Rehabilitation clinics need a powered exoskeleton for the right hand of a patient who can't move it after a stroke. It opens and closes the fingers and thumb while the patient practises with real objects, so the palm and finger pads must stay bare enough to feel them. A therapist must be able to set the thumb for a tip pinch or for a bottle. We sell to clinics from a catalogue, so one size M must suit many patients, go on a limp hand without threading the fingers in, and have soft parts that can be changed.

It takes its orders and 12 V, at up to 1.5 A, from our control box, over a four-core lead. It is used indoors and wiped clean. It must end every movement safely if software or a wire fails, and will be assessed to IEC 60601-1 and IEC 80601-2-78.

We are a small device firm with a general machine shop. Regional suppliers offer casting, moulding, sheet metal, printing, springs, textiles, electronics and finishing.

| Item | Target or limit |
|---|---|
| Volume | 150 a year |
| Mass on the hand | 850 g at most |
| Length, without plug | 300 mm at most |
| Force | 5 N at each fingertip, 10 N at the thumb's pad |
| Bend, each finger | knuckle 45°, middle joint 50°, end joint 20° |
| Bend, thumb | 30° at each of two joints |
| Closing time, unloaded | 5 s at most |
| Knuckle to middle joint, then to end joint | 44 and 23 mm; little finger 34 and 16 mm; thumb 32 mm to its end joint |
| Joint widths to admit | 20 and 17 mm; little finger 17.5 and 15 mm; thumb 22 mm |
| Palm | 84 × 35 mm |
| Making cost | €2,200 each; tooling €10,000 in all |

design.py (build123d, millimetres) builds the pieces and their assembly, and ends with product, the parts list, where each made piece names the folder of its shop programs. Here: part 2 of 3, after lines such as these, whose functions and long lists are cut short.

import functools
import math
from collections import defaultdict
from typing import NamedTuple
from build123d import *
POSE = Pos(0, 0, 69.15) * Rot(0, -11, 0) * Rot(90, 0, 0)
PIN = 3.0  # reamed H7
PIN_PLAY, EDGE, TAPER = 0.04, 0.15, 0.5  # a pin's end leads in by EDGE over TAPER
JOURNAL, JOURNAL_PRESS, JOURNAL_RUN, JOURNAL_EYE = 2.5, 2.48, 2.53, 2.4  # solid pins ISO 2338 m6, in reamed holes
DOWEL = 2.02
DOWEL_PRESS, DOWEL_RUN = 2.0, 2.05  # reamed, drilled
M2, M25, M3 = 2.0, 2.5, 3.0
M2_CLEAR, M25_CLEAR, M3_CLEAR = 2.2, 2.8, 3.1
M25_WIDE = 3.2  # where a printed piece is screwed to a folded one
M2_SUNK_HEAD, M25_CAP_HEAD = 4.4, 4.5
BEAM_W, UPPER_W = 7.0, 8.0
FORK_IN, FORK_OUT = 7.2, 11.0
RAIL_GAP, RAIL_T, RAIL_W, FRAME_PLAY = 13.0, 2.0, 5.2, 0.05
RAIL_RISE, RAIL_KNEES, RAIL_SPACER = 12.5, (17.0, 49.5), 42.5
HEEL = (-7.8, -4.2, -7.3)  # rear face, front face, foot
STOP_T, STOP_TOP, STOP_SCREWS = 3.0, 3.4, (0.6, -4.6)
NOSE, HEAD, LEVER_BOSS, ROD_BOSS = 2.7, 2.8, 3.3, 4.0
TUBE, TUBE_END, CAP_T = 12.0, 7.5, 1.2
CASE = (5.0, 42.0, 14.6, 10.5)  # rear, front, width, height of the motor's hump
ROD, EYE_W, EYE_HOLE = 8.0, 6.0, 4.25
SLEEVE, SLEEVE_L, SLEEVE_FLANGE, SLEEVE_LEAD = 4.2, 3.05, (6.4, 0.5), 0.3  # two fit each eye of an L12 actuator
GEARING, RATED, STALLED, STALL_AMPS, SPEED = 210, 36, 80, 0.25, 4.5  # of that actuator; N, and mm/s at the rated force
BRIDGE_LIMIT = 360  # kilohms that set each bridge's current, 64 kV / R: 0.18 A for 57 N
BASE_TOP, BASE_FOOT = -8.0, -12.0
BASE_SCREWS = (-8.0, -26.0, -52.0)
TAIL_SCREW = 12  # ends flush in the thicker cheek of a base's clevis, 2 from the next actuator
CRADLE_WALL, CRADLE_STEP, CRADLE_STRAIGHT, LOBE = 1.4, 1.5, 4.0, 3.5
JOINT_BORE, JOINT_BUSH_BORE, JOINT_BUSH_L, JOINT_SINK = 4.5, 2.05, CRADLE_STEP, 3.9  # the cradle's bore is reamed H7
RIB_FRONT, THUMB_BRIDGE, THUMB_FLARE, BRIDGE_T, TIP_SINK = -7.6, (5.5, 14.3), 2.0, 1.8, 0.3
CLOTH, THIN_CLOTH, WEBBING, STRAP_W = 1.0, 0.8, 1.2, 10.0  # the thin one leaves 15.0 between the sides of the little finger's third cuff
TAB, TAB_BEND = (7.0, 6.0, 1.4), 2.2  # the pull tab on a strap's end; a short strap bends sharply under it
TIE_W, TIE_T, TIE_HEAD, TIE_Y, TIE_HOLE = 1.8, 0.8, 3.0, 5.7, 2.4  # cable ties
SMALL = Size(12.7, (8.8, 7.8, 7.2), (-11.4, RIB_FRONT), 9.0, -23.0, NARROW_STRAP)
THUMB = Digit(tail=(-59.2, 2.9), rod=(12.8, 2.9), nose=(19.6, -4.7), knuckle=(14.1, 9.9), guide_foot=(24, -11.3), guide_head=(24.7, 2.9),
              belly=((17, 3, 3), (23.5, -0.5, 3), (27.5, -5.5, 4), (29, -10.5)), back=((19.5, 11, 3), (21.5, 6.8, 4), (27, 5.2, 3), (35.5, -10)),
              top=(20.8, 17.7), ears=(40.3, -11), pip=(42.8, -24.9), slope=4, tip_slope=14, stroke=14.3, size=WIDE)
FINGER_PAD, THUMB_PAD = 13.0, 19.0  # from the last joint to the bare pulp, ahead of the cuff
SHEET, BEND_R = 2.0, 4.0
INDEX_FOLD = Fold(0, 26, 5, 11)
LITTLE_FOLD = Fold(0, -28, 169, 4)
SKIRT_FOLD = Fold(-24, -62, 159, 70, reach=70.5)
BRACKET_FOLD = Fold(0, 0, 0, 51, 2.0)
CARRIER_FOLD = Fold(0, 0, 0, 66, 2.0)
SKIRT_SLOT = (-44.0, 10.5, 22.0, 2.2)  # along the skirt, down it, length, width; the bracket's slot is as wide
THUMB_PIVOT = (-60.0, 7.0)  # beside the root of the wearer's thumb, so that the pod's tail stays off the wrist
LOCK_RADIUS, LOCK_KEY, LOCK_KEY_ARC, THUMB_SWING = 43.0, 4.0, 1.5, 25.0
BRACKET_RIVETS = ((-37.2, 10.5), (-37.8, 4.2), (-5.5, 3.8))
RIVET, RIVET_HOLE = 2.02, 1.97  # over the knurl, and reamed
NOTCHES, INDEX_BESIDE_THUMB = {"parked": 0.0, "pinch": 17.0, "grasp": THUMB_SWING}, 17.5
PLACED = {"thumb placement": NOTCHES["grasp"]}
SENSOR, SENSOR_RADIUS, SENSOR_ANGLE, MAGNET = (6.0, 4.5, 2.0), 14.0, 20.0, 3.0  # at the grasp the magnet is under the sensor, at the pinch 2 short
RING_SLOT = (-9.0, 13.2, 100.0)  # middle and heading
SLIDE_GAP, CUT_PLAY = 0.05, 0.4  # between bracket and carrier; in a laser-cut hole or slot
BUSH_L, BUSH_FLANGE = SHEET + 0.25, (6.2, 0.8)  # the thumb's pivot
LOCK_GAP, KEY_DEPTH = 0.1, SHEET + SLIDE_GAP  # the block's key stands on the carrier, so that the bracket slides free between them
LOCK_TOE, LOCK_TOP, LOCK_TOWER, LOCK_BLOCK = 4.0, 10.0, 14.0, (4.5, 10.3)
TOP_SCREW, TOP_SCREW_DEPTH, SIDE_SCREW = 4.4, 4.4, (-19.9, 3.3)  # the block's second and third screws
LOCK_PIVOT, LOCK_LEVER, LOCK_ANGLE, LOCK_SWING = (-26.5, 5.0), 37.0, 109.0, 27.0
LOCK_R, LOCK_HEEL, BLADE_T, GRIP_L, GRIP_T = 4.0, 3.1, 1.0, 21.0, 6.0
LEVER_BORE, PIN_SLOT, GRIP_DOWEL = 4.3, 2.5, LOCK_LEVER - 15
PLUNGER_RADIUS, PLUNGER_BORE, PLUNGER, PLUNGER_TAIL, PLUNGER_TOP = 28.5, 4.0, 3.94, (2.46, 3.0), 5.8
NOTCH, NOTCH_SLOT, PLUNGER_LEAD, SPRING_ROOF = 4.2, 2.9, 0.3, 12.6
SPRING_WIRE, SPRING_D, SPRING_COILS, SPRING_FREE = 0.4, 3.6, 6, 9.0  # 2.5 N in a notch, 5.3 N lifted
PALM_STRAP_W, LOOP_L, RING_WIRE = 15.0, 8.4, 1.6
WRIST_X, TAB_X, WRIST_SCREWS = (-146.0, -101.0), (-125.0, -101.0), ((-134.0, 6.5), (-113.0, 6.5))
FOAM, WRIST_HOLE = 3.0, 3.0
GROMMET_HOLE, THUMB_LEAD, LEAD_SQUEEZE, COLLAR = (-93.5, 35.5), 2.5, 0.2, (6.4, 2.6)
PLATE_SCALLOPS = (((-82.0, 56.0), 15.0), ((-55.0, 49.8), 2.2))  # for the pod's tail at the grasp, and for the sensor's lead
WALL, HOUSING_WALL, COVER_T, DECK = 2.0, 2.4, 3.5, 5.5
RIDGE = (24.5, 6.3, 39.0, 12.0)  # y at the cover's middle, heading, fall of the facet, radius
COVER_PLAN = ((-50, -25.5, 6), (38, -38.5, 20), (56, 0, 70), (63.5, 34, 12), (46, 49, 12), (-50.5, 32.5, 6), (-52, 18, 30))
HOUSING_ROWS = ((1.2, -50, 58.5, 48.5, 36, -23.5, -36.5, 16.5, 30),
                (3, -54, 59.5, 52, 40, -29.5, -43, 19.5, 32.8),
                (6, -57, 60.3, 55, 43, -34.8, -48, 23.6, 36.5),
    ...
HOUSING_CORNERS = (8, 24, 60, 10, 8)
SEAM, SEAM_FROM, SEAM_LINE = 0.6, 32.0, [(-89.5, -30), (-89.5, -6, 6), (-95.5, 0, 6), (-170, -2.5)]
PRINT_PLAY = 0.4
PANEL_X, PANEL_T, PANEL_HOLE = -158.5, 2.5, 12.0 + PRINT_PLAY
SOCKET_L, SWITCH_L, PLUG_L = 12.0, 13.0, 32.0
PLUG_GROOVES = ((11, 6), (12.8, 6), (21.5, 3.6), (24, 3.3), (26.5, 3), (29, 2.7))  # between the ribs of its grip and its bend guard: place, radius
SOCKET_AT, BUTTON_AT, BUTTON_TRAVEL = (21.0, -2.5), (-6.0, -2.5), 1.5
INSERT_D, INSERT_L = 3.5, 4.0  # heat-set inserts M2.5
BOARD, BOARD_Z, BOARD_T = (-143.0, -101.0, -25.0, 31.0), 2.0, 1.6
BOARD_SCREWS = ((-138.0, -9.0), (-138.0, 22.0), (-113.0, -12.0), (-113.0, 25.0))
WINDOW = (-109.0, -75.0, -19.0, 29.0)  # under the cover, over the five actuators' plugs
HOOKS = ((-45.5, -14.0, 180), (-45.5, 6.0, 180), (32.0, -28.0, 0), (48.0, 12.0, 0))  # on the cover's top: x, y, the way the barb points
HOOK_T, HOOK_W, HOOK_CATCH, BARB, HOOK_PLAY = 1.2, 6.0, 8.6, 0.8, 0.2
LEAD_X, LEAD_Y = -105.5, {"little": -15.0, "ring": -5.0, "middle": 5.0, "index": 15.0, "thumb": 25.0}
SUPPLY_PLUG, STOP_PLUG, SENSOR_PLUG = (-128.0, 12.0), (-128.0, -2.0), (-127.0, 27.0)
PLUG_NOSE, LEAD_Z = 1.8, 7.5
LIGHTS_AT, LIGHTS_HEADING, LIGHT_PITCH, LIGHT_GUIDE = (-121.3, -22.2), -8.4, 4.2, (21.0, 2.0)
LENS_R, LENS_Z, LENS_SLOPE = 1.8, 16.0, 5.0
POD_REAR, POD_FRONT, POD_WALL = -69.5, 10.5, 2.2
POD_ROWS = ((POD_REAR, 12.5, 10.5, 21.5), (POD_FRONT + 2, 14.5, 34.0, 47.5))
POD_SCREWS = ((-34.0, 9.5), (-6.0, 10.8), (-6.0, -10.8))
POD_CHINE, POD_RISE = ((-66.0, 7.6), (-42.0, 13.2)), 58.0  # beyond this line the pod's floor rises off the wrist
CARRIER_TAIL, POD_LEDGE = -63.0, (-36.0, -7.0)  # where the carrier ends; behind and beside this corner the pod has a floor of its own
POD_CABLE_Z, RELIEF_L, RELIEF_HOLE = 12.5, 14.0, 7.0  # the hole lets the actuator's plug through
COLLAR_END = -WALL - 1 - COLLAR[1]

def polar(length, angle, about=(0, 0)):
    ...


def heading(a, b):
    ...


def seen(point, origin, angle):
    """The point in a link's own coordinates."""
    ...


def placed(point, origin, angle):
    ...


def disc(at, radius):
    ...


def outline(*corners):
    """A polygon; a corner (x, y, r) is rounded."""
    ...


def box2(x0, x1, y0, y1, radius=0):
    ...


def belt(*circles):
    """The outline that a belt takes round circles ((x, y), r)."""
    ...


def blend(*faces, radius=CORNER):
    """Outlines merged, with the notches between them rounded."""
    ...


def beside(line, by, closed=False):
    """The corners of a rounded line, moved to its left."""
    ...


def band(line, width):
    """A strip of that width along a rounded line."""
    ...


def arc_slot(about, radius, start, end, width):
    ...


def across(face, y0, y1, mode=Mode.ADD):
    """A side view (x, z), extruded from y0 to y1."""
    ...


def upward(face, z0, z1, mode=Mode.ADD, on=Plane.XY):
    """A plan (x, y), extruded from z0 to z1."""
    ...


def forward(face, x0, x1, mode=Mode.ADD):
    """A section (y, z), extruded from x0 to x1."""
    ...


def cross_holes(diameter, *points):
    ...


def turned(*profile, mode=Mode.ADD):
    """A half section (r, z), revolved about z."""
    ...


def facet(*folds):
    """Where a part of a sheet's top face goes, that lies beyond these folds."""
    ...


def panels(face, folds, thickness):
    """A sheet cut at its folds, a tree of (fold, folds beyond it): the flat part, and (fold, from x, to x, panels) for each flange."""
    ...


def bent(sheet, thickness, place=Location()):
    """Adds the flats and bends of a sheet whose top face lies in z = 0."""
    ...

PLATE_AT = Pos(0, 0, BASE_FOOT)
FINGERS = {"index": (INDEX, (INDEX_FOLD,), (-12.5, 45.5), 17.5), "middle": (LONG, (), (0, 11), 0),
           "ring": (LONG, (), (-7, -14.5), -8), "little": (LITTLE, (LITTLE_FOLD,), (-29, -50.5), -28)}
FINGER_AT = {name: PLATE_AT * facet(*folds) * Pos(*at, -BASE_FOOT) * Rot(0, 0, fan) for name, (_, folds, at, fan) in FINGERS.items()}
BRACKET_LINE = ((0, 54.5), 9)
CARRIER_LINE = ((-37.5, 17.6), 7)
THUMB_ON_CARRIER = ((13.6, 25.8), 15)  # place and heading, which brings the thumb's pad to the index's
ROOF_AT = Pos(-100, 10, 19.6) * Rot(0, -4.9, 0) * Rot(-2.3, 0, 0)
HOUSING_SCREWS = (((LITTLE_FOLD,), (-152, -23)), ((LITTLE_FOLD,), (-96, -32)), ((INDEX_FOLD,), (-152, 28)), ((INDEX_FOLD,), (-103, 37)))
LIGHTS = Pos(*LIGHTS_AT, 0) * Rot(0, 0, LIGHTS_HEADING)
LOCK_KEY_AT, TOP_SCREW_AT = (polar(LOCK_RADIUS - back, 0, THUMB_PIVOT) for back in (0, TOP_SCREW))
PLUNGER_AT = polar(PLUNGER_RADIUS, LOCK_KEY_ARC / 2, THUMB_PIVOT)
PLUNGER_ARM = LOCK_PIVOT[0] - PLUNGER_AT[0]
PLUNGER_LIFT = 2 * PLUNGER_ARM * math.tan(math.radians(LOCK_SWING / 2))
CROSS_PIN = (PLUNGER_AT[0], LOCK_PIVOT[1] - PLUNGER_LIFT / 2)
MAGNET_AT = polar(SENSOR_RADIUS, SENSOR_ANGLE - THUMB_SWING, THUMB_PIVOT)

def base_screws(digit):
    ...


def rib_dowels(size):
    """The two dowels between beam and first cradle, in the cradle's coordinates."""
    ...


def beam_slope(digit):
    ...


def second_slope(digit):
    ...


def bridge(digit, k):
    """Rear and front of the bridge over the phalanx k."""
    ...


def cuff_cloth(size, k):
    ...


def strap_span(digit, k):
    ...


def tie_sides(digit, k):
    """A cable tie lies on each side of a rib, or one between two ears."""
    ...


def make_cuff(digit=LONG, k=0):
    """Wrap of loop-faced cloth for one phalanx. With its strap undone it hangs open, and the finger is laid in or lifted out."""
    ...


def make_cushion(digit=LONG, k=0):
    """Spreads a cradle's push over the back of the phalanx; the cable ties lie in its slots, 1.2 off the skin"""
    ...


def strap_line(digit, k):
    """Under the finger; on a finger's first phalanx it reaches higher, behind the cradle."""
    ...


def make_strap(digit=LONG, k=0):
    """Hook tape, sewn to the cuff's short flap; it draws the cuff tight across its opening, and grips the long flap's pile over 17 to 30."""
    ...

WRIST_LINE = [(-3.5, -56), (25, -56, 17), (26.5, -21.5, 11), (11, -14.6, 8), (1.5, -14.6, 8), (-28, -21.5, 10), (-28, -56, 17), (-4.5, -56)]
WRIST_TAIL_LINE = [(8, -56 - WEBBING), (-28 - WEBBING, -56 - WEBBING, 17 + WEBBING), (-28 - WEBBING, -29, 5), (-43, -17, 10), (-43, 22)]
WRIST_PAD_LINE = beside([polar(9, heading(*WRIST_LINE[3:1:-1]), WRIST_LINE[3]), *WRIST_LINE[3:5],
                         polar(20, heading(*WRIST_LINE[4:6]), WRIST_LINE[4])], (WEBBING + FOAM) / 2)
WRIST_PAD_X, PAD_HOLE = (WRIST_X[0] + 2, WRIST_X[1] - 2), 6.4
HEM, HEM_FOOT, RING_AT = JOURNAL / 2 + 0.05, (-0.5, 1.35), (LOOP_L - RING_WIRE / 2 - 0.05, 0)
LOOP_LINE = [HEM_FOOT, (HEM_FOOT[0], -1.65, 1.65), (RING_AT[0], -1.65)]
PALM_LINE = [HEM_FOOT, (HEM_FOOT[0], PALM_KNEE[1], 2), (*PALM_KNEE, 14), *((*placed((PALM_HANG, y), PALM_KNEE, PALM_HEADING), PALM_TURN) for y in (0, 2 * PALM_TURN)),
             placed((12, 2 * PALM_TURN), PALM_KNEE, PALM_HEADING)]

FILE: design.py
def make_wrist_strap():
    """Opens under the wrist."""
    with BuildPart() as part:
        forward(band(WRIST_LINE, WEBBING), *WRIST_X)
        for at in WRIST_SCREWS:
            upward(disc(at, WRIST_HOLE / 2), -18, -12, Mode.SUBTRACT)
    return part.part


def make_wrist_pad():
    """Foam that keeps the strap's screws off the wrist"""
    with BuildPart() as part:
        forward(band(WRIST_PAD_LINE, FOAM), *WRIST_PAD_X)
        for at in WRIST_SCREWS:
            upward(disc(at, PAD_HOLE / 2), -22, -12, Mode.SUBTRACT)
    return part.part


def make_wrist_tab():
    """Sewn to one end of the wrist strap; it hooks onto 43 of the other, and one pull opens it."""
    with BuildPart() as part:
        forward(band(WRIST_TAIL_LINE, WEBBING), *TAB_X)
    return part.part


def hem_at(cloth):
    """Where the pin in a hem lies when the hem rests on its slot."""
    return HEM_FOOT[0], SHEET / 2 + math.sqrt((HEM + cloth + 0.1)**2 - (SKIRT_SLOT[3] / 2)**2)


def hem(at, radius, cloth):
    """A strap's end, sewn round a pin or a wire."""
    for r, mode in ((radius + cloth, Mode.ADD), (radius, Mode.SUBTRACT)):
        forward(disc(at, r), -PALM_STRAP_W / 2, PALM_STRAP_W / 2, mode)


def make_strap_loop():
    """Holds the palm strap's ring; it comes out of the bracket's slot once the ring is bent open."""
    with BuildPart() as part:
        forward(band(LOOP_LINE, CLOTH), -PALM_STRAP_W / 2, PALM_STRAP_W / 2)
        hem(hem_at(CLOTH), HEM, CLOTH)
        hem(RING_AT, RING_WIRE / 2 + 0.05, CLOTH)
    return part.part


def make_palm_strap():
    """Goes across the palm, through the ring at the thumb, and hooks onto itself; it hangs open, doubled back."""
    with BuildPart() as part:
        forward(band(PALM_LINE, WEBBING), -PALM_STRAP_W / 2, PALM_STRAP_W / 2)
        hem(hem_at(WEBBING), HEM, WEBBING)
    return part.part


# ================================================================ turned pieces
def plain_tube(diameter, bore, length, taper=EDGE):
    r = diameter / 2
    with BuildPart() as part:
        turned((bore / 2, 0), (r - EDGE, 0), (r, taper), (r, length - taper), (r - EDGE, length), (bore / 2, length))
    return part.part


def make_pin(length=RAIL_GAP):
    """Pivot pin, tapped M2; its two screws, with threadlocker, are tightened against each other."""
    return plain_tube(PIN - PIN_PLAY, M2, length, TAPER)


def make_joint_bush():
    """Pivot between two cradles. Its countersunk screw clamps it on the inner one's tapped wall, and stays short of the finger"""
    r, bore, sink = (JOINT_BORE - PIN_PLAY) / 2, JOINT_BUSH_BORE / 2, JOINT_SINK / 2
    with BuildPart() as part:
        turned((bore, 0), (r, 0), (r, JOINT_BUSH_L), (sink, JOINT_BUSH_L), (bore, JOINT_BUSH_L - sink + bore))
    return part.part


def flanged_bush(bore, length, flange, lead=0.0):
    r, (rim, thickness) = SLEEVE / 2, flange
    back = [(rim / 2 - lead, -thickness), (rim / 2, lead - thickness)] if lead else [(rim / 2, -thickness)]
    with BuildPart() as part:
        turned((bore / 2, -thickness), *back, (rim / 2, 0), (r, 0), (r, length - TAPER), (r - EDGE, length), (bore / 2, length))
    return part.part


def make_sleeve():
    """A pair carries an actuator's eye and keeps it in the middle of its fork; they go in with 0.1 of play, and an M3 screw clamps them"""
    return flanged_bush(M3_CLEAR, SLEEVE_L, SLEEVE_FLANGE, SLEEVE_LEAD)


def make_short_sleeve():
    """The lock lever's pivot, clamped between its blades"""
    return plain_tube(SLEEVE, M3_CLEAR, GRIP_T)


def make_pivot_bush():
    """Screwed down on the thumb's carrier; its flange keeps the bracket on"""
    return flanged_bush(M2_CLEAR, BUSH_L, BUSH_FLANGE)


# ================================================================ sheet metal and padding
def base_screw_points():
    return [placed((x, 0), at, fan) for digit, _, at, fan in FINGERS.values() for x in base_screws(digit)]


def hand_plate_sheet():
    skirt = lambda x, y: placed((-x, y), SKIRT_FOLD[:2], SKIRT_FOLD.heading)
    edge = lambda x: placed((x, -2.4), *BRACKET_LINE)
    face = outline((-161, -29.5, 8), (*skirt(-78, -1), 3), (*skirt(-74, -5.5), 1.5), (*skirt(-70, -5.5), 1.2), skirt(-70, 4), (*skirt(-70, 17.5), 3),
                   (*skirt(-20, 19.5), 6), (*skirt(1, 5), 1), skirt(1, -4), (-20, -45, 6), (-13, -30, 6), (-9, -10, 6),
                   (-1, 2, 4), (-1, 30, 3), (-9, 35, 3), (*edge(-12), 2), (*edge(-42), 2), (-46, 51, 3), (-161, 33.5, 8))
    x, y, length, width = SKIRT_SLOT
    slot = belt((skirt(x - length / 2 + width / 2, y), width / 2), (skirt(x + length / 2 - width / 2, y), width / 2))
    face = face.cut(slot, *(disc(*scallop) for scallop in PLATE_SCALLOPS), disc(GROMMET_HOLE, RELIEF_HOLE / 2),
                    *(disc(at, M25_WIDE / 2) for _, at in HOUSING_SCREWS),
                    *(disc(at, M25_CLEAR / 2) for at in (*base_screw_points(), *WRIST_SCREWS))).faces()[0]
    return panels(face, [(INDEX_FOLD, []), (LITTLE_FOLD, [(SKIRT_FOLD, [])])], SHEET)


def make_hand_plate():
    with BuildPart() as part:
        bent(hand_plate_sheet(), SHEET)
    return part.part


def liner_sheet():
    face = outline((-99, -27, 4), (-84, -32, 6), (-30, -53, 4), (-20.5, -44.5, 6), (-13.5, -30, 6), (-9.5, -10, 6), (-1.5, 2, 4),
                   (-1.5, 29.5, 3), (-9, 34.5, 3), (-45, 27.5, 3), (-45, 36, 3), (-83, 36, 4), (-99, 24, 4))
    face = face.cut(*(disc(at, 2.8) for at in base_screw_points() if face.is_inside(at))).faces().sort_by(SortBy.AREA)[-1]
    return panels(face, [(INDEX_FOLD._replace(y=INDEX_FOLD.y - 0.2), []), (LITTLE_FOLD._replace(y=LITTLE_FOLD.y + 0.07), [])], FOAM)


def make_liner():
    """Foam between the plate and the back of the hand. Removable double-sided tape holds it and the other pads; the joins call it glue"""
    with BuildPart() as part:
        bent(liner_sheet(), FOAM)
    return part.part


def bracket_screws():
    _, _, at, fan = FINGERS["index"]
    return [seen(placed((x, 0), at, fan), *BRACKET_LINE) for x in BASE_SCREWS[:2]]


def notched_slot():
    first = heading(THUMB_PIVOT, PLUNGER_AT)
    notches = [disc(polar(PLUNGER_RADIUS, first + angle, THUMB_PIVOT), NOTCH / 2) for angle in NOTCHES.values()]
    return arc_slot(THUMB_PIVOT, PLUNGER_RADIUS, first, first + THUMB_SWING, NOTCH_SLOT).fuse(*notches).clean().faces()[0]


def bracket_sheet():
    x, y, turn = RING_SLOT
    rear, middle = THUMB_PIVOT
    face = outline((-43.5, -17, 3), (-14.5, -14, 3), (-14.5, -5, 1.5), (-2, -5, 1.5), (-2, 3, 6), (-5.8, 25, 3), (-22, 32.5, 6), (-37.5, 23.5, 4),
                   (-42, 16.5, 4), (rear - 4.5, middle + 4.5, 4), (rear - 4.5, middle - 4.5, 4), (-41.5, 3.5, 1), (-41.5, -5, 3))
    slot = belt(*((polar(way * (PALM_STRAP_W - 1) / 2, turn, (x, y)), 1.1) for way in (1, -1)))
    face = face.cut(slot, arc_slot(THUMB_PIVOT, LOCK_RADIUS, 0, LOCK_KEY_ARC + THUMB_SWING, LOCK_KEY + CUT_PLAY), notched_slot(),
                    disc(THUMB_PIVOT, (SLEEVE + CUT_PLAY - 0.1) / 2), *(disc(at, M25_CLEAR / 2) for at in bracket_screws()),
                    *(disc(at, RIVET_HOLE / 2) for at in BRACKET_RIVETS)).faces()[0]
    return panels(face, [(BRACKET_FOLD, [])], SHEET)


def make_thumb_bracket():
    with BuildPart() as part:
        bent(bracket_sheet(), SHEET)
    return part.part


def make_bracket_pad():
    """Foam between the bracket's foot, with its two screws, and the hand"""
    with BuildPart() as part:
        upward(outline((-44.5, -17, 3), (-14.5, -15.5, 2), (-14.5, -3.5, 2), (-44.5, -3.5, 2)), 0, FOAM)
        with Locations(*((*at, FOAM) for at in bracket_screws())):
            Hole(2.6)
    return part.part


def on_carrier(*points):
    return [seen(at, *CARRIER_LINE) for at in points]


def carrier_sheet():
    """The pivot's screw and the block's do not come out on the side of the hand."""
    pivot, key, plunger, magnet = on_carrier(THUMB_PIVOT, LOCK_KEY_AT, PLUNGER_AT, MAGNET_AT)
    on = lambda x, y, *r: (*placed((x, y), *THUMB_ON_CARRIER), *r)
    rear, front = pivot[0] - 4.5, key[0] + 6
    face = outline((rear, -12.2, 3), (front, -17.7, 3), (front, -5.5, 2), on(2.5, -14.5, 6), on(2.5, 14.5, 3),
                   on(-37, 12.7, 6), on(CARRIER_TAIL, 5.8, 3), on(CARRIER_TAIL, -4, 3), (rear, 5.5, 1))
    face = face.cut(disc(pivot, M2 / 2), disc(key, M2 / 2), disc(plunger, JOURNAL_RUN / 2), disc(magnet, MAGNET / 2 + 0.05),
                    *(disc(on(x, 0), M25_CLEAR / 2) for x in base_screws(THUMB)), *(disc(on(*at), M25_WIDE / 2) for at in POD_SCREWS)).faces()[0]
    return panels(face, [(CARRIER_FOLD, [])], SHEET)


def make_thumb_carrier():
    """Swings under the bracket and carries the whole thumb."""
    with BuildPart() as part:
        bent(carrier_sheet(), SHEET)
    return part.part


def make_thumb_pad():
    """Foam under the carrier"""
    with BuildPart() as part:
        upward(outline((-62, -3.5, 2), (-38, -7, 6), (-14, -14, 6), (2, -14, 3), (2, 14, 3), (-36, 12.6, 6), (-62, 2.5, 2)), 0, FOAM)
        with Locations(*((x, 0, FOAM) for x in base_screws(THUMB)), *((*at, FOAM) for at in POD_SCREWS)):
            Hole(2.6)
    return part.part


# ================================================================ thumb lock
def make_lock_block():
    """Screwed to the carrier through its key, which runs in the arc slot. The plunger and its spring go in from below."""
    rear, front, step = PLUNGER_AT[0] - PLUNGER_BORE / 2 - 1.3, LOCK_KEY_AT[0] + LOCK_TOE, TOP_SCREW_AT[0] - 3
    ((x, low), (_, high)), half = pin_slot(), PIN_SLOT / 2
    with BuildPart() as part:
        across(outline((rear, LOCK_GAP), (front, LOCK_GAP), (front, LOCK_TOP, 1.5), (step, LOCK_TOP, 3),
                       (step - 4, LOCK_TOWER, 1.5), (rear, LOCK_TOWER, 1.5)), *LOCK_BLOCK)
        upward(arc_slot(THUMB_PIVOT, LOCK_RADIUS, 0, LOCK_KEY_ARC, LOCK_KEY), -KEY_DEPTH, LOCK_GAP)
        upward(disc(LOCK_KEY_AT, M2_CLEAR / 2), -KEY_DEPTH, LOCK_TOP, Mode.SUBTRACT)
        upward(disc(TOP_SCREW_AT, M2 / 2), LOCK_TOP - TOP_SCREW_DEPTH, LOCK_TOP, Mode.SUBTRACT)
        upward(disc(PLUNGER_AT, PLUNGER_BORE / 2), LOCK_GAP, SPRING_ROOF, Mode.SUBTRACT)
        across(box2(x - half, x + half, low - half, high + half, half), *LOCK_BLOCK, Mode.SUBTRACT)
        cross_holes(LEVER_BORE, LOCK_PIVOT)
        cross_holes(M25, SIDE_SCREW)
    return part.part


def pin_slot():
    """Centres of the block's slot for the plunger's cross pin; its upper end stops the lever."""
    x, z = CROSS_PIN
    return (x, z), (x, z + PLUNGER_LIFT - (PIN_SLOT - DOWEL) / 2 + 0.02)


def make_lock_plunger():
    """The origin is on its shoulder, which rests on the carrier; z runs along its tail"""
    r, tail, length, body = PLUNGER / 2, PLUNGER_TAIL[0] / 2, PLUNGER_TAIL[1], KEY_DEPTH + PLUNGER_TOP
    with BuildPart() as part:
        turned((0, -body), (r, -body), (r, -PLUNGER_LEAD), (r - PLUNGER_LEAD, 0), (tail, 0), (tail, length - EDGE), (tail - EDGE, length), (0, length))
        cross_holes(DOWEL_PRESS, (0, -KEY_DEPTH - CROSS_PIN[1]))
    return part.part


def make_lock_spring():
    return ring(SPRING_D - 2 * SPRING_WIRE, SPRING_D, 0, SPRING_ROOF - PLUNGER_TOP)


def lever_slot():
    """In a blade's heel, for the plunger's cross pin."""
    way = heading(LOCK_PIVOT, CROSS_PIN) - LOCK_ANGLE
    return belt(*((polar(PLUNGER_ARM + along, way), DOWEL / 2 + 0.1) for along in (-0.1, 0.3)))


def make_lock_lever():
    """One of two blades that straddle the block. Pushed forward, their heels lift the plunger; let go, its spring brings them back."""
    heel = seen(CROSS_PIN, LOCK_PIVOT, LOCK_ANGLE)
    side = blend(belt(((0, 0), LOCK_R), ((LOCK_LEVER, 0), LOCK_R)), belt(((0, 0), LOCK_R - 0.1), (heel, LOCK_HEEL), ((heel[0] + 4, heel[1] - 0.5), LOCK_HEEL)))
    with BuildPart() as part:
        upward(side - lever_slot(), 0, BLADE_T)
        for x, diameter in ((0, M3_CLEAR), (GRIP_DOWEL, DOWEL_PRESS), (LOCK_LEVER, M25_CLEAR)):
            upward(disc((x, 0), diameter / 2), 0, BLADE_T, Mode.SUBTRACT)
    return part.part


def make_lock_grip():
    with BuildPart() as part:
        upward(outline((LOCK_LEVER - GRIP_L, -LOCK_R, 1), (LOCK_LEVER + LOCK_R, -LOCK_R, LOCK_R),
                       (LOCK_LEVER + LOCK_R, LOCK_R, LOCK_R), (LOCK_LEVER - GRIP_L, LOCK_R, 1)), 0, GRIP_T)
        upward(disc((LOCK_LEVER, 0), M25 / 2), 0, GRIP_T, Mode.SUBTRACT)
        upward(disc((GRIP_DOWEL, 0), DOWEL_RUN / 2), 0, GRIP_T, Mode.SUBTRACT)
    return part.part


# ================================================================ housing, cover, pod
def smoothed(rows):
    """Twice as many rows, by cutting corners, so that a loft through them does not bulge."""
    mix = lambda a, b, t: tuple(u + (v - u) * t for u, v in zip(a, b))
    return [rows[0], *(mix(a, b, t) for a, b in zip(rows, rows[1:]) for t in (0.25, 0.75)), rows[-1]]


def housing_skin(wall=0.0):
    rings = []
    for depth, rear, front_thumb, front, front_little, little_rear, little_front, thumb_rear, thumb_front in smoothed(HOUSING_ROWS[wall > 1:]):
        steep, side = 1.2 + 0.6 * math.exp(-depth / 25), wall * (1.05 + math.exp(-depth / 7))
        corners = ((rear + side, little_rear + side), (front_little - side, little_front + side), (front - side, -12),
                   (front_thumb - side, thumb_front - wall * steep), (rear + side, thumb_rear - wall * steep))
        ring = outline(*((*at, r - wall) for at, r in zip(corners, HOUSING_CORNERS)))
        rings.append((ROOF_AT * Pos(0, 0, -depth) * ring).outer_wire())
    return Solid.make_loft(rings)


def under_roof(depth):
    """All that lies more than `depth` under the cover's two faces."""
    y, turn, fall, radius = RIDGE
    line = beside([polar(70, -fall), (0, 0, radius), (-110, 0)], depth)
    section = outline(*line, (-110, -70), (line[0][0], -70))
    frame = ROOF_AT * Pos(0, y, 0) * Rot(0, 0, turn)
    return Solid.extrude(frame * (Plane.YZ.offset(-90) * section), Plane(frame).x_dir * 180)


def cover_prism(inset):
    return Solid.extrude(ROOF_AT * Pos(0, 0, -30) * outline(*beside(COVER_PLAN, inset, closed=True)), Plane(ROOF_AT).z_dir * 35)


def post(x, y, radius, z0, z1, at=Location()):
    return at * Solid.make_cylinder(radius, z1 - z0, Plane((x, y, z0)))


def block(x0, x1, y0, y1, z0, z1, at=Location()):
    return at * Solid.make_box(x1 - x0, y1 - y0, z1 - z0, Plane((x0, y0, z0)))


def hook_frames():
    return [ROOF_AT * Pos(x, y, 0) * Rot(0, 0, turn) for x, y, turn in HOOKS]


def panel_frame(at):
    """z points out of the rear wall."""
    return Pos(PANEL_X, *at) * Rot(0, -90, 0)


def lead_frame(name):
    return Pos(LEAD_X, LEAD_Y[name], BOARD_Z + BOARD_T)


def rear_frame(at):
    """A header under the board that faces the wrist."""
    return Pos(*at, BOARD_Z) * Rot(0, 180, 0)


SENSOR_PLUG_AT = Pos(*SENSOR_PLUG, BOARD_Z) * Rot(0, 0, -90) * Rot(0, 180, 0)


def make_housing():
    outer, lights, board = housing_skin(), (LIGHT_GUIDE[0] / 2 + PRINT_PLAY, LIGHT_GUIDE[1] / 2 + 0.1), BOARD_Z + BOARD_T
    feet = [PLATE_AT * facet(*folds) * Pos(*at, 0) for folds, at in HOUSING_SCREWS]
    below = [block(-200, 20, -120, 120, -60, 0, PLATE_AT * facet(*folds)) for folds in ((), (INDEX_FOLD,), (LITTLE_FOLD,))]
    mouths = {"index": (-15, 11), "middle": (-14, 14), "ring": (-14, 14), "little": (-9, 18)}
    with BuildPart() as room:
        add(housing_skin(HOUSING_WALL))
        add(under_roof(DECK), mode=Mode.INTERSECT)
        for x, y in BOARD_SCREWS:
            add(post(x, y, 3.3, board, 30), mode=Mode.SUBTRACT)
        for hook in hook_frames():
            add(block(HOOK_PLAY, HOOK_PLAY + WALL, -HOOK_W / 2 - 1.5, HOOK_W / 2 + 1.5, -HOOK_CATCH, 0, hook), mode=Mode.SUBTRACT)
        for foot, (_, (x, y)) in zip(feet, HOUSING_SCREWS):
            add([post(0, 0, 3.6, -3, 6, foot), block(-2.5, 2.5, *sorted((0, math.copysign(16, y))), -3, 6, foot)], mode=Mode.SUBTRACT)
        add(block(-lights[0] - 1.5, lights[0] + 1.5, -lights[1] - 1.5, lights[1] + PRINT_PLAY + 1.5, 8, 25, LIGHTS), mode=Mode.SUBTRACT)
    with BuildPart() as part:
        add(outer)
        add(room.part, mode=Mode.SUBTRACT)
        # seam along the thumb side
        add(Solid.extrude(Plane.XZ.offset(-SEAM_FROM) * band(SEAM_LINE, SEAM), (0, 30, 0)) - housing_skin(SEAM), mode=Mode.SUBTRACT)
        # flat seats for the socket and the stop switch
        for at in (SOCKET_AT, BUTTON_AT):
            add(post(0, 0, 8.6, -PANEL_T, 0, panel_frame(at)))
            add([post(0, 0, 8.6, 0, 5, panel_frame(at)), post(0, 0, 8.2, -PANEL_T - 4, -PANEL_T, panel_frame(at)),
                 post(0, 0, PANEL_HOLE / 2, -5, 1, panel_frame(at))], mode=Mode.SUBTRACT)
        # seat of the cover, with the window and the slots for its hooks
        add(cover_prism(-PRINT_PLAY) - under_roof(COVER_T), mode=Mode.SUBTRACT)
        add(block(*WINDOW, 8, 30), mode=Mode.SUBTRACT)
        for hook in hook_frames():
            add(block(-HOOK_T - BARB - HOOK_PLAY, HOOK_PLAY, -HOOK_W / 2 - PRINT_PLAY, HOOK_W / 2 + PRINT_PLAY, -HOOK_CATCH, 0, hook), mode=Mode.SUBTRACT)
        for x, y in BOARD_SCREWS:
            add(post(x, y, INSERT_D / 2, board, board + INSERT_L + 1), mode=Mode.SUBTRACT)
        # slot for the light guide; above the deck it opens into the cover's seat
        add(block(-lights[0], lights[0], -lights[1], lights[1] + PRINT_PLAY, 6, 25, LIGHTS), mode=Mode.SUBTRACT)
        add(block(-lights[0], lights[0], 0, lights[1] + WALL, 6, 25, LIGHTS) - under_roof(COVER_T), mode=Mode.SUBTRACT)
        # mouth for the four actuators, and the rim on the hand plate
        for name, (y0, y1) in mouths.items():
            add(block(-49, 0, y0, y1, -25, 11.3, FINGER_AT[name]), mode=Mode.SUBTRACT)
        add(below[0] & below[1] & below[2], mode=Mode.SUBTRACT)
        for foot in feet:
            add(post(0, 0, INSERT_D / 2, 0, INSERT_L + 1, foot), mode=Mode.SUBTRACT)
    return part.part

def make_cover():
    hook = outline((0, -1), (-HOOK_T, -1), (-HOOK_T, -HOOK_CATCH - 2.6), (0, -HOOK_CATCH - 2.6),
                   (BARB, -HOOK_CATCH - 0.6), (BARB, -HOOK_CATCH - 0.3), (0, 0.05 - HOOK_CATCH))
    with BuildPart() as part:
        add(cover_prism(0))
        add(under_roof(0), mode=Mode.INTERSECT)
        top = [face for face in part.faces() if face.normal_at().dot(Plane(ROOF_AT).z_dir) > 0.5]
        fillet([edge for edge in part.edges() if sum(edge in face.edges() for face in top) == 1], 2.0)
        add(under_roof(COVER_T), mode=Mode.SUBTRACT)
        add(cover_prism(3.0) & under_roof(WALL), mode=Mode.SUBTRACT)
        for frame in hook_frames():
            extrude(frame * (Plane.XZ * hook), HOOK_W / 2, both=True)
    return part.part


def make_light_guide():
    """Brings the five lights up to the cover's edge, each to a lens of its own."""
    half, foot = LIGHT_GUIDE[0] / 2, BOARD_Z + BOARD_T + 1.5
    top = lambda x: (x, LENS_Z + x * math.tan(math.radians(LENS_SLOPE)))
    with BuildPart() as part:
        upward(outline((-half, foot), (half, foot), top(half), top(-half)), 0, LIGHT_GUIDE[1])
        for k in range(-2, 3):
            upward(disc(top(k * LIGHT_PITCH), LENS_R), 0, LIGHT_GUIDE[1])
    return part.part


def pod_skin(wall=0.0):
    rings = []
    for (x, half, crease, crown), lean in zip(POD_ROWS, (-4, 0)):
        half, crease, crown, low = half - wall, crease - wall / 2, crown - wall * 1.1, BASE_FOOT - 6 - wall
        ring = outline((half, low, 3), (half, crease, 9 - wall), (half - 7, crown, 5 - wall),
                       (7 - half, crown, 5 - wall), (-half, crease, 9 - wall), (-half, low, 3))
        rings.append((Pos(x + wall, 0, 0) * Rot(0, lean, 0) * (Plane.YZ * ring)).outer_wire())
    return Solid.make_loft(rings, ruled=True)


def make_pod():
    """Hood over the thumb's actuator, in one piece; open at the front, where the rod comes out."""
    side = outline((POD_REAR + 0.6, BASE_FOOT, 7), (3, BASE_FOOT, 8), (9, -2, 15), (POD_FRONT + 0.5, 27, 20), (3, 50), (POD_REAR - 5, 50))
    floor, hole = Pos(*POD_CHINE[0], BASE_FOOT) * Rot(0, 0, heading(*POD_CHINE)) * Rot(POD_RISE, 0, 0), RELIEF_HOLE / 2
    with BuildPart() as part:
        add(pod_skin())
        fillet(part.faces().sort_by(Axis.X)[0].edges(), 2.5)
        room = pod_skin(POD_WALL).cut(*(post(x, y, 3.1, -25, BASE_FOOT + 6) for x, y in POD_SCREWS),
                                      block(-80, POD_LEDGE[0], -20, POD_LEDGE[1], -25, BASE_FOOT + POD_WALL),
                                      block(-80, THUMB.tail[0] - ROD_BOSS - PRINT_PLAY, -20, 20, -25, BASE_FOOT + 6),
                                      block(-20, 50, -5, 30, -20, POD_WALL, floor))
        add([room, block(-20, 50, -5, 30, -20, 0, floor)], mode=Mode.SUBTRACT)
        across(side, -20, 20, Mode.INTERSECT)
        add(post(0, 0, hole + 2, -WALL, 0, POD_RELIEF_AT))
        add([post(0, 0, hole + 2, 0, 3, POD_RELIEF_AT), post(0, 0, hole, -5, 1, POD_RELIEF_AT), post(0, 0, hole + 1.3, -5, -WALL, POD_RELIEF_AT)],
            mode=Mode.SUBTRACT)
        for x, y in POD_SCREWS:
            add(post(x, y, INSERT_D / 2, BASE_FOOT, BASE_FOOT + INSERT_L + 1), mode=Mode.SUBTRACT)
    return part.part


POD_RELIEF_AT = Pos(POD_REAR - 0.7, 0, POD_CABLE_Z) * Rot(0, -94, 0)


def make_board():
    with BuildPart() as part:
        upward(box2(*BOARD, 2), 0, BOARD_T)
        with Locations(*((*at, BOARD_T) for at in BOARD_SCREWS)):
            Hole(1.35)
    return part.part


# ================================================================ bought pieces
def cross_recess(top, span, depth):
    for turn in (0, 90):
        extrude(Rot(0, 0, turn) * (Plane.XZ.offset(-0.25) * outline((-span / 2, top), (-0.3, top - depth), (0.3, top - depth), (span / 2, top))),
                0.5, dir=Rot(0, 0, turn).y_axis.direction * -1, mode=Mode.SUBTRACT)


def pan_screw(d, length):
    """ISO 7045"""
    r, high = d, 0.8 * d + (0.1 if d > 2 else 0)
    with BuildPart() as part:
        turned((0, -length), (d / 2 - 0.2, -length), (d / 2, 0.2 - length), (d / 2, 0), (r, 0),
               (r, high * 0.45), (r * 0.85, high * 0.8), (r * 0.55, high), (0, high))
        cross_recess(high, 1.1 * d, 0.55 * d)
    return part.part


def sunk_screw(length):
    """ISO 7046 M2"""
    with BuildPart() as part:
        turned((0, -length), (0.8, -length), (1, 0.2 - length), (1, -1.2), (M2_SUNK_HEAD / 2 - 0.2, -0.2), (M2_SUNK_HEAD / 2 - 0.2, 0), (0, 0))
        cross_recess(0, 2.4, 1.0)
    return part.part


def button_screw(d, length):
    """ISO 7380"""
    r, high, key = {M25: (2.35, 1.4, 1.5), M3: (2.85, 1.65, 2.0)}[d]
    with BuildPart() as part:
        turned((0, -length), (d / 2 - 0.3, -length), (d / 2, 0.3 - length), (d / 2, 0), (r, 0),
               (r, 0.25), (r * 0.8, high * 0.65), (r * 0.47, high), (0, high))
        upward(hexagon(key), 0.4, high, Mode.SUBTRACT)
    return part.part


def cap_screw(length=4):
    """ISO 4762 M2.5"""
    r, head = M25 / 2, M25_CAP_HEAD / 2
    with BuildPart() as part:
        turned((0, -length), (r - 0.3, -length), (r, 0.3 - length), (r, 0), (head, 0), (head, M25 - 0.25), (head - 0.25, M25), (0, M25))
        upward(hexagon(2.0), M25 - 1.1, M25, Mode.SUBTRACT)
    return part.part


def hexagon(flats):
    return outline(*(polar(flats / math.sqrt(3), 60 * k) for k in range(6)))


def nut(d, flats, high):
    with BuildPart() as part:
        upward(hexagon(flats), 0, high)
        upward(disc((0, 0), d / 2), 0, high, Mode.SUBTRACT)
    return part.part


def ring(bore, outside, z0, z1):
    with BuildPart() as part:
        turned((bore / 2, z0), (outside / 2, z0), (outside / 2, z1), (bore / 2, z1))
    return part.part


def spring_pin(length):
    """ISO 8750"""
    with BuildPart() as part:
        turned((0.6, 0), (0.9, 0), (DOWEL / 2, 0.3), (DOWEL / 2, length - 0.3), (0.9, length), (0.6, length))
    return part.part


def dowel_pin(length):
    """ISO 2338"""
    r = JOURNAL / 2
    with BuildPart() as part:
        turned((0, 0), (r - 0.1, 0), (r, 0.4), (r, length - 0.4), (r - 0.1, length), (0, length))
    return part.part


def cable_tie(digit, k):
    """Drawn tight round a cradle's bridge and the cuff under it, and cut off; the origin is the middle of the bridge's roof."""
    rear, front = bridge(digit, k)
    half, back, cloth = (front - rear) / 2, BRIDGE_T - (TIP_SINK if k == 2 else 0), cuff_cloth(digit.size, k)
    head = box2(half, half + TIE_HEAD, back - 1.2, back + 1.6, 0.4) if k == 2 else box2(half + TIE_T - TIE_HEAD, half + TIE_T, back + 0.5, back + TIE_HEAD, 0.4)
    with BuildPart() as part:
        across(box2(-half - TIE_T, half + TIE_T, -cloth - TIE_T, back + TIE_T, TIE_T), -TIE_W / 2, TIE_W / 2)
        across(head, -TIE_HEAD / 2, TIE_HEAD / 2)
        across(box2(-half, half, -cloth, back), -TIE_HEAD, TIE_HEAD, Mode.SUBTRACT)
    return part.part


def strap_tab():
    length, high, thickness = TAB
    with BuildPart() as part:
        forward(outline((0, -high / 2), (thickness, -high / 2, 0.8), (thickness, high / 2, 0.8), (0, high / 2)), -length / 2, length / 2)
    return part.part


def drive_rivet():
    with BuildPart() as part:
        turned((0, 0.1 - SHEET), (RIVET / 2, 0.1 - SHEET), (RIVET / 2, 0), (1.6, 0), (1.6, 0.3), (1.2, 0.8), (0.6, 1.1), (0, 1.1))
    return part.part


def actuator_case():
    """Motor, gearbox and the screw's bearing; the origin is the rear eye."""
    rear, front, width, hump = CASE
    with BuildPart() as part:
        forward(box2(-width / 2, width / 2, -7.3, hump, 1.2), rear, front)
        across(outline((rear, -8), (front, -8), (front, 7), (front - 9, 7), (front - 14, hump), (rear, hump)), -8, 8, Mode.INTERSECT)
        # the collar round the tube has bevelled corners, and a seam where the case's halves meet
        for side in (1, -1):
            forward(outline((side * width / 2, 7), (side * (width / 2 - 1.5), 7), (side * width / 2, 5.5)), front - 9, front, Mode.SUBTRACT)
        upward(box2(front - 9, front, -0.15, 0.15), 6.7, 7, Mode.SUBTRACT)
        across(outline((rear, -3.8), (rear, 3.8), (-3.8, 3.8, 3.8), (-3.8, -3.8, 3.8)), -EYE_W / 2, EYE_W / 2)
        cross_holes(EYE_HOLE, (0, 0))
    return part.part


def actuator_tube(closed):
    end = closed - TUBE_END
    with BuildPart() as part:
        forward(box2(-TUBE / 2, TUBE / 2, -TUBE / 2, TUBE / 2, 1), CASE[1], end)
        forward(disc((0, 0), ROD / 2 + 0.05), CASE[1], end, Mode.SUBTRACT)
        for y in (-TUBE / 2, TUBE / 2 - 1):
            across(disc((end - 2.6, 0), 1.3), y, y + 1, Mode.SUBTRACT)
    return part.part


def actuator_cap():
    with BuildPart() as part:
        forward(box2(-TUBE / 2, TUBE / 2, -TUBE / 2, TUBE / 2, 1), 0, CAP_T)
        forward(disc((0, 0), ROD / 2 + 0.05), 0, CAP_T, Mode.SUBTRACT)
    return part.part


def actuator_rod(closed):
    """The origin is the rod's eye."""
    neck = CAP_T - TUBE_END + 0.1
    with BuildPart() as part:
        forward(disc((0, 0), ROD / 2), CASE[1] + 0.05 - closed, neck)
        across(blend(disc((0, 0), 3.8), box2(neck, 0, -2.3, 2.3), radius=1), -EYE_W / 2, EYE_W / 2)
        cross_holes(EYE_HOLE, (0, 0))
    return part.part


def panel_body(depth, mouth):
    """Socket or switch in a 12 mm panel hole; z points outward from the wall's face."""
    with BuildPart() as part:
        turned((0, -depth), (4.5, -depth), (4.5, -8), (6, -8), (6, 0), (7.8, 0), (7.8, 1.2), (7, 2), (mouth / 2, 2), (mouth / 2, -4), (0, -4))
    return part.part


def stop_button():
    with BuildPart() as part:
        turned((0, BUTTON_TRAVEL - 4), (5.2, BUTTON_TRAVEL - 4), (5.2, 3.6), (4.2, 4.6), (2, 5), (0, 5))
    return part.part


def supply_plug():
    with BuildPart() as part:
        turned((0, -4), (4.45, -4), (4.45, 2), (6.5, 2), (6.5, 15), (5, 20), (3.4, PLUG_L), (0, PLUG_L))
        for z, r in PLUG_GROOVES:
            turned((r, z), (7, z), (7, z + 0.9), (r, z + 0.9), mode=Mode.SUBTRACT)
    return part.part


def grommet(flange, tip, length):
    r, bore, grip, collar = RELIEF_HOLE / 2, THUMB_LEAD / 2 + 0.05, THUMB_LEAD / 2 - LEAD_SQUEEZE, COLLAR[0] / 2
    with BuildPart() as part:
        turned((grip, COLLAR_END), (collar, COLLAR_END), (collar, -WALL - 1), (r + 0.9, -WALL - 1), (r + 0.9, -WALL), (r, -WALL), (r, 0),
               (flange / 2, 0), (tip / 2, length), (bore, length), (bore, -WALL), (grip, -WALL - 1))
    return part.part


def lead_tie():
    r, middle = COLLAR[0] / 2, COLLAR_END + TIE_W / 2 + 0.1
    with BuildPart() as part:
        upward(disc((0, 0), r + TIE_T), middle - TIE_W / 2, middle + TIE_W / 2)
        upward(box2(r, r + TIE_HEAD, -TIE_HEAD / 2, TIE_HEAD / 2, 0.4), middle - TIE_HEAD / 2, middle + TIE_HEAD / 2)
        upward(disc((0, 0), r), COLLAR_END - 1, 0, Mode.SUBTRACT)
    return part.part


def header(pins, pitch, depth, height):
    """Side-entry header with its keyed wire plug; the lead leaves along x."""
    half = (pins + 1) * pitch / 2 + 0.5
    with BuildPart() as part:
        upward(box2(-depth / 2, depth / 2, -half, half), 0, height)
        upward(box2(depth / 2, depth / 2 + PLUG_NOSE, 0.6 - half, half - 0.6), 0.3, height - 0.3)
    return part.part


def magnet():
    with BuildPart() as part:
        turned((0, 0), (MAGNET / 2 - 0.15, 0), (MAGNET / 2, 0.2), (MAGNET / 2, SHEET - 0.2), (MAGNET / 2 - 0.15, SHEET), (0, SHEET))
    return part.part


def placement_sensor():
    """Reads the magnet through the stainless bracket; the lead leaves along x."""
    length, width, height = SENSOR
    with BuildPart() as part:
        upward(box2(-width / 2, length - width / 2, -width / 2, width / 2, 0.8), 0, height)
    return part.part


def strap_ring():
    half, line = PALM_STRAP_W / 2 + 2.6, 9.0
    with BuildPart() as part:
        path = outline((-half, 0, 2), (half, 0, 2), (half, line, 2), (-half, line, 2)).outer_wire()
        sweep(Plane(path.position_at(0), z_dir=path.tangent_at(0)) * disc((0, 0), RING_WIRE / 2), path)
    return part.part


# ================================================================ assembly
PLACES, BODIES = defaultdict(list), defaultdict(list)
JOINTS, LOOPS, JOINS, DRIVES, TOOLS, CABLES, STOPS, SPRINGS = [], [], [], [], [], [], [], []
HAND = Location()
TO_Y = Rot(-90, 0, 0)  # z of a screw or pin along +y
FROM_Y = Rot(90, 0, 0)  # along -y; also stands a flat link up in the finger's plane
SIDES = ((1, TO_Y), (-1, FROM_Y))
PHALANGES, SOFT_PIECES = ("first", "second", "third"), {"cuff": (make_cuff, "fabric"), "cushion": (make_cushion, "foam"), "strap": (make_strap, "fabric")}
AHEAD, BACK, LEFT, RIGHT, UP, DOWN = (1, 0, 0), (-1, 0, 0), (0, 1, 0), (0, -1, 0), (0, 0, 1), (0, 0, -1)


def put(piece, place, body="hand"):
    PLACES[piece].append(POSE * place)
    BODIES[body].append(f"{piece}-{len(PLACES[piece])}")
    return BODIES[body][-1]


def spot(frame, x=0.0, y=0.0, z=0.0):
    return list((POSE * frame * Pos(x, y, z)).position)


def way(frame, x, y, z):
    return list((POSE * frame * Pos(*Vector(x, y, z).normalized())).position - (POSE * frame).position)


def step(copies, frame=None, direction=None, travel=20):
    copies = [copies] if isinstance(copies, str) else list(copies)
    return {"put": copies, "from": way(frame, *direction), "travel": travel} if frame else {"put": copies}


def moves(copies, frame, *path):
    return {"put": [copies] if isinstance(copies, str) else copies, "path": [[round(v * math.hypot(*m), 4) for v in way(frame, *m)] for m in path]}


def group(name, steps):
    return {"group": name, "steps": steps}


def link(at, slope, y=0.0):
    return Pos(at[0], y, at[1]) * Rot(0, -slope, 0)


class Module:
    """One actuator with its linkage: places the copies, notes the joints, and gives the steps that build it."""

    def __init__(self, name, digit, frame, ground):
        self.name, self.digit, self.frame, self.ground = name, digit, frame, ground
        self.kind = {"index": "Index ", "little": "Little ", "thumb": "Thumb "}.get(name, "")
        self.own = self.kind if name != "index" else ""  # the index shares all but beam and upper link

    def body(self, part):
        return f"{self.name} {part}"

    def put(self, piece, place, part):
        return put(piece.capitalize() if " M" not in piece else piece, place, self.body(part) if part else self.ground)

    def at(self, point, y=0.0):
        return self.frame * Pos(point[0], y, point[1])

    def between(self, a, b, y=0.0):
        return self.frame * link(a, heading(a, b), y)

    def step(self, copies, direction, travel=20):
        return step(copies, self.frame, direction, travel)

    def pinned(self, point, length, part, y=0.0):
        pin = self.put(f"Pin {length:g}", self.at(point, y - length / 2) * TO_Y, part)
        screws = [self.put("Screw M2x3", self.at(point, y + side * length / 2) * turn, part) for side, turn in SIDES]
        return [self.step(pin, LEFT, length + 2), self.step(screws[0], LEFT, 6), self.step(screws[1], RIGHT, 6)]

    def dowelled(self, point, holders, y=0.0):
        pin = self.put("Spring pin 2x8", self.at(point, y - 4) * TO_Y, "beam")
        JOINS.extend([pin, holder, "press"] for holder in holders)
        return pin

    def journal(self, point, length, holder, part):
        """A solid pin, pressed through the middle piece."""
        pin = self.put(f"Dowel pin 2.5x{length:g}", self.at(point, -length / 2) * TO_Y, part)
        JOINS.append([pin, holder, "press"])
        return self.step(pin, RIGHT if self.digit.offset > 0 else LEFT, length + 2)

    def bolted(self, point, part):
        """Screw and nut; the thumb's go in the other way round."""
        sides = SIDES[::-1] if self.digit is THUMB else SIDES
        return [self.step(self.put(piece, self.at(point, side * FORK_OUT / 2) * turn, part), (0, side, 0), travel)
                for piece, travel, (side, turn) in zip(("Screw M3x14", "Nut M3"), (16, 6), sides)]

    def nested(self, point, half, part):
        steps, y, proud = [], self.digit.offset, (M2_SUNK_HEAD - JOINT_SINK) / 2
        for side, turn in SIDES:
            seat = self.at(point, y + side * (half - CRADLE_STEP)) * turn
            steps.append(self.step(self.put("Joint bush", seat, part), (0, side, 0), 4))
            steps.append(self.step(self.put("Countersunk screw M2x3", seat * Pos(0, 0, JOINT_BUSH_L + proud), part), (0, side, 0), 6))
        return steps

    def hinge(self, part, on, point, y=0.0, label=None, **more):
        JOINTS.append({"name": self.body(label or part), "type": "hinge", "on": self.body(on) if on else self.ground, "moves": self.body(part),
                       "at": spot(self.at(point, y)), "axis": way(self.frame, *LEFT), **more})

    def loop(self, a, b, point, y=0.0):
        LOOPS.append({"between": [self.body(a), self.body(b)], "at": spot(self.at(point, y)), "axis": way(self.frame, *LEFT)})

    def drive(self, unit):
        """The actuator on its base, and the lever that it swings."""
        digit, tail = self.digit, self.at(self.digit.tail)
        base = self.put(self.own + "base", self.frame, None)
        lever = self.put(self.own + "lever", self.between(digit.top, digit.nose), "lever")
        actuator = [self.put(unit + "case", tail, "actuator"), self.put(unit + "tube", tail, "actuator"),
                    self.put(unit + "cap", tail * Pos(math.dist(digit.tail, digit.rod) - TUBE_END, 0, 0), "actuator"),
                    self.put(unit + "rod", self.at(digit.rod), "rod")]
        sleeves = [self.step([self.put("Sleeve", self.at(point, -side * SLEEVE_L) * turn, part)
                              for point, part in ((digit.tail, None), (digit.rod, "lever"))], (0, -side, 0), 6) for side, turn in SIDES]
        self.hinge("actuator", None, digit.tail)
        JOINTS.append({"name": self.name, "type": "slide", "on": self.body("actuator"),
                       "moves": self.body("rod"), "at": spot(self.at(digit.rod), -12, 0, 0),
                       "axis": way(self.frame, *AHEAD), "range": [0, digit.stroke], **({"after": PLACED} if self.name in ("thumb", "index") else {})})
        self.hinge("lever", None, digit.nose)
        self.loop("rod", "lever", digit.rod)
        STOPS.append({"joint": self.name, "at": digit.stroke, "between": [lever, base]})
        peak = round(STALLED * 64 / BRIDGE_LIMIT / STALL_AMPS)
        DRIVES.append({"joint": self.name, "by": [actuator[0], actuator[3]], "rated": RATED, "peak": peak, "speed": SPEED, "brake": False})
        return [step(base), group(self.body("drive"), [step(actuator), *sleeves]),
                self.step("@" + self.body("drive"), UP, 30),
                self.step(self.put(f"Screw M3x{TAIL_SCREW}", self.at(digit.tail, FORK_OUT / 2) * TO_Y, None), LEFT, 14),
                self.step(lever, UP, 45),
                *self.bolted(digit.rod, "lever"), *self.pinned(digit.nose, FORK_OUT, "lever")]

    def carried(self, saddle, saddle_at, further):
        """Beam, guide link and cradles are put together aside, and hung on the lever and the base's head."""
        digit = self.digit
        beam_at = self.frame * link(digit.knuckle, beam_slope(digit))
        beam = self.put(self.kind + "beam", beam_at, "beam")
        guide = self.put(self.own + "guide link", self.between(digit.guide_foot, digit.guide_head) * FROM_Y, "guide link")
        dowels = [self.dowelled(placed(p, digit.pip, digit.slope), (beam, saddle), digit.offset) for p in rib_dowels(digit.size)]
        chain = [step(beam), step(guide, beam_at, DOWN), self.journal(digit.guide_head, 8, guide, "guide link"),
                 step(saddle, saddle_at, (1, 0, -1)), self.step(dowels, LEFT, 10), *further]
        self.hinge("guide link", None, digit.guide_foot)
        self.hinge("beam", "lever", digit.knuckle, label="knuckle")
        self.hinge("second phalanx", "beam", digit.pip, digit.offset, "middle joint" if digit.dip else "end joint")
        self.loop("guide link", "beam", digit.guide_head)
        return [group(self.body("cradles"), chain), self.step("@" + self.body("cradles"), (1, 0, 0.4), 30),
                self.journal(digit.knuckle, 12, beam, "beam"), *self.pinned(digit.guide_foot, FORK_OUT, None)]

    def padded(self, prefix, cradles):
        """Cable ties hold a cushioned cuff in each cradle, and are cut to change it; straps are sewn to the cuffs, and tabs to the straps."""
        digit, cloth, ties, tabs = self.digit, [], [], []
        threaded = lambda piece: {"put": [piece], "in_place": "threaded"}
        for k, (nth, (cradle, place, part)) in enumerate(zip(PHALANGES, cradles)):
            cuff, cushion, strap = (self.put(f"{prefix}{nth} {piece}", place, part) for piece in SOFT_PIECES)
            cloth += [threaded(cuff), threaded(cushion) if k else step(cushion, place, BACK, 30), threaded(strap)]
            JOINS.extend([[cushion, cuff, "glue"], [strap, cuff, "sew"]])
            kind = "First" if k == 0 or digit is THUMB else prefix + nth
            for y in tie_sides(digit, k):
                tie_at = place * Pos(sum(bridge(digit, k)) / 2, y, digit.size.roofs[k])
                ties.append(self.put(kind + " tie", tie_at, part))
                JOINS.extend([ties[-1], held, "tie"] for held in (cradle, cuff))
            if k < 2:
                y, z = strap_line(digit, k)[-1]
                tabs.append(self.put("Strap tab", place * Pos(sum(strap_span(digit, k)) / 2, y + WEBBING / 2, z - TAB[1] / 2), part))
                JOINS.append([tabs[-1], strap, "sew"])
        return [*cloth, *({"put": [tie], "in_place": "tied"} for tie in ties), *(self.step(tab, LEFT, 6) for tab in tabs)]

    def thumb(self):
        digit, frame = self.digit, self.frame
        steps = self.drive("Thumb actuator ")
        first, second = frame * link(digit.pip, digit.slope), frame * link(digit.pip, digit.tip_slope)
        saddle, tip = self.put("Thumb first cradle", first, "beam"), self.put("Thumb cradle", second, "second phalanx")
        steps += self.carried(saddle, first, [step(tip, second, AHEAD), *self.nested(digit.pip, digit.size.half, "second phalanx")])
        self.hinge("stay", "lever", digit.top)
        self.loop("stay", "second phalanx", digit.ears)
        # 10 N on the pad asks 28 to 35 N of the rod, and 47 N at the very ends of its stroke.
        TOOLS.append({"on": tip, "at": spot(second, THUMB_PAD, 0, 0), "payload_kg": 1.0})
        stay = self.put("Thumb stay", self.between(digit.top, digit.ears), "stay")
        return [*steps, {**self.step(stay, (1, 0, -0.15)), "turn": {"at": spot(self.at(digit.top)), "axis": way(frame, *RIGHT), "angle": 30}},
                *self.pinned(digit.top, FORK_OUT, "lever"), *self.pinned(digit.ears, BEAM_W, "stay"),
                *self.padded("Thumb ", ((saddle, first, "beam"), (tip, second, "second phalanx")))]

    def finger(self):
        digit, frame, y, small = self.digit, self.frame, self.digit.offset, "Small " * (self.digit.size is SMALL)
        steps = self.drive("Actuator ")

        # beam, cradles and rocker
        parts = ("beam", "second phalanx", "third phalanx")
        frames = [frame * link(at, slope, y) for at, slope in ((digit.pip, digit.slope),
                                                               (digit.pip, second_slope(digit)), (digit.dip, digit.tip_slope))]
        cradles = [self.put(f"{small}{nth} cradle", place, part) for nth, place, part in zip(PHALANGES, frames, parts)]
        rocker = self.put(self.own + "rocker", self.between(digit.foot, digit.hub, y) * FROM_Y, "rocker")
        steps += self.carried(cradles[0], frames[0], [
            step(cradles[1], frames[1], AHEAD), *self.nested(digit.pip, digit.size.half, parts[1]),
            step(cradles[2], frames[2], AHEAD), *self.nested(digit.dip, digit.size.half - CRADLE_STEP, parts[2]),
            self.step(rocker, UP), *self.pinned(digit.foot, BEAM_W, "beam", y)])

        # upper link, stop block and coupler
        upper_at = self.between(digit.top, digit.hub)
        heel = upper_at * Pos(HEEL[0], 0, 0) * Rot(0, -90, 0) * Rot(0, 0, -90)
        upper = self.put(self.kind + "link" if self.kind else "Upper link", upper_at, "upper link")
        steps += [step(upper, upper_at, UP), *self.pinned(digit.top, UPPER_W, "upper link"),
                  step(self.put(self.own + "stop block", heel, "upper link"), heel, (0, 1, 1)),
                  step([self.put("Countersunk screw M2x6", heel * Pos(0, z, STOP_T), "upper link") for z in STOP_SCREWS], heel, UP, 8),
                  self.step(self.put(self.own + "coupler", self.between(digit.hub, digit.ears, y), "coupler"), (0.3, 0, 1)),
                  *self.pinned(digit.ears, UPPER_W, "second phalanx", y)]

        # rails
        rails_at = self.between(digit.hub, digit.tip, y)
        seats = [(0, 0)] if small else [(0, 0), (math.dist(digit.hub, digit.tip), 0), (RAIL_SPACER, RAIL_RISE)]
        pins = [self.put("Pin 13", rails_at * Pos(u, -RAIL_GAP / 2, v) * TO_Y, "rails") for u, v in seats]
        left, right = ([self.put("Screw M2x5", rails_at * Pos(u, side * (RAIL_GAP / 2 + RAIL_T), v) * turn, "rails") for u, v in seats]
                       for side, turn in SIDES)
        steps.append(self.step(pins[:2], LEFT, 16))
        if small:
            steps += [self.step(self.put("Rail frame", rails_at, "rails"), UP), self.step(left, LEFT, 8),
                      self.step(right, RIGHT, 8), *self.pinned(digit.tip, RAIL_GAP, "third phalanx", y)]
        else:
            rails = [self.put("Rail", rails_at * Pos(0, side, 0) * FROM_Y, "rails") for side in (RAIL_GAP / 2 + RAIL_T, -RAIL_GAP / 2)]
            steps += [self.step(rails[0], LEFT), self.step(left[:2], LEFT, 8), self.step(pins[2], RIGHT),
                      self.step(left[2], LEFT, 8), self.step(rails[1], RIGHT), self.step(right, RIGHT, 8)]

        self.hinge("upper link", "lever", digit.top)
        self.hinge("third phalanx", "second phalanx", digit.dip, y, "end joint")
        self.hinge("rails", "upper link", digit.hub, y)
        self.hinge("rocker", "beam", digit.foot, y)
        self.hinge("coupler", "rails", digit.hub, y)
        self.loop("rocker", "rails", digit.hub, y)
        self.loop("coupler", "second phalanx", digit.ears, y)
        self.loop("rails", "third phalanx", digit.tip, y)
        # 5 N, the load of a grasp, asks 19 to 32 N of the rod, and 48 N against the stop with the finger straight.
        TOOLS.append({"on": cradles[2], "at": spot(frames[2], FINGER_PAD, 0, 0), "payload_kg": 0.5})
        return steps + self.padded(small, list(zip(cradles, frames, parts)))


def under(frame, x, y, z):
    return frame * Pos(x, y, z) * Rot(180, 0, 0)


def lead_grip(piece, frame, wall, body):
    rubber, tie = put(piece, frame, body), put("Lead tie", frame, body)
    JOINS.extend([[tie, rubber, "tie"], [rubber, wall, "snap"]])
    return [step(rubber, frame, UP, 10), {"put": [tie], "in_place": "tied"}]
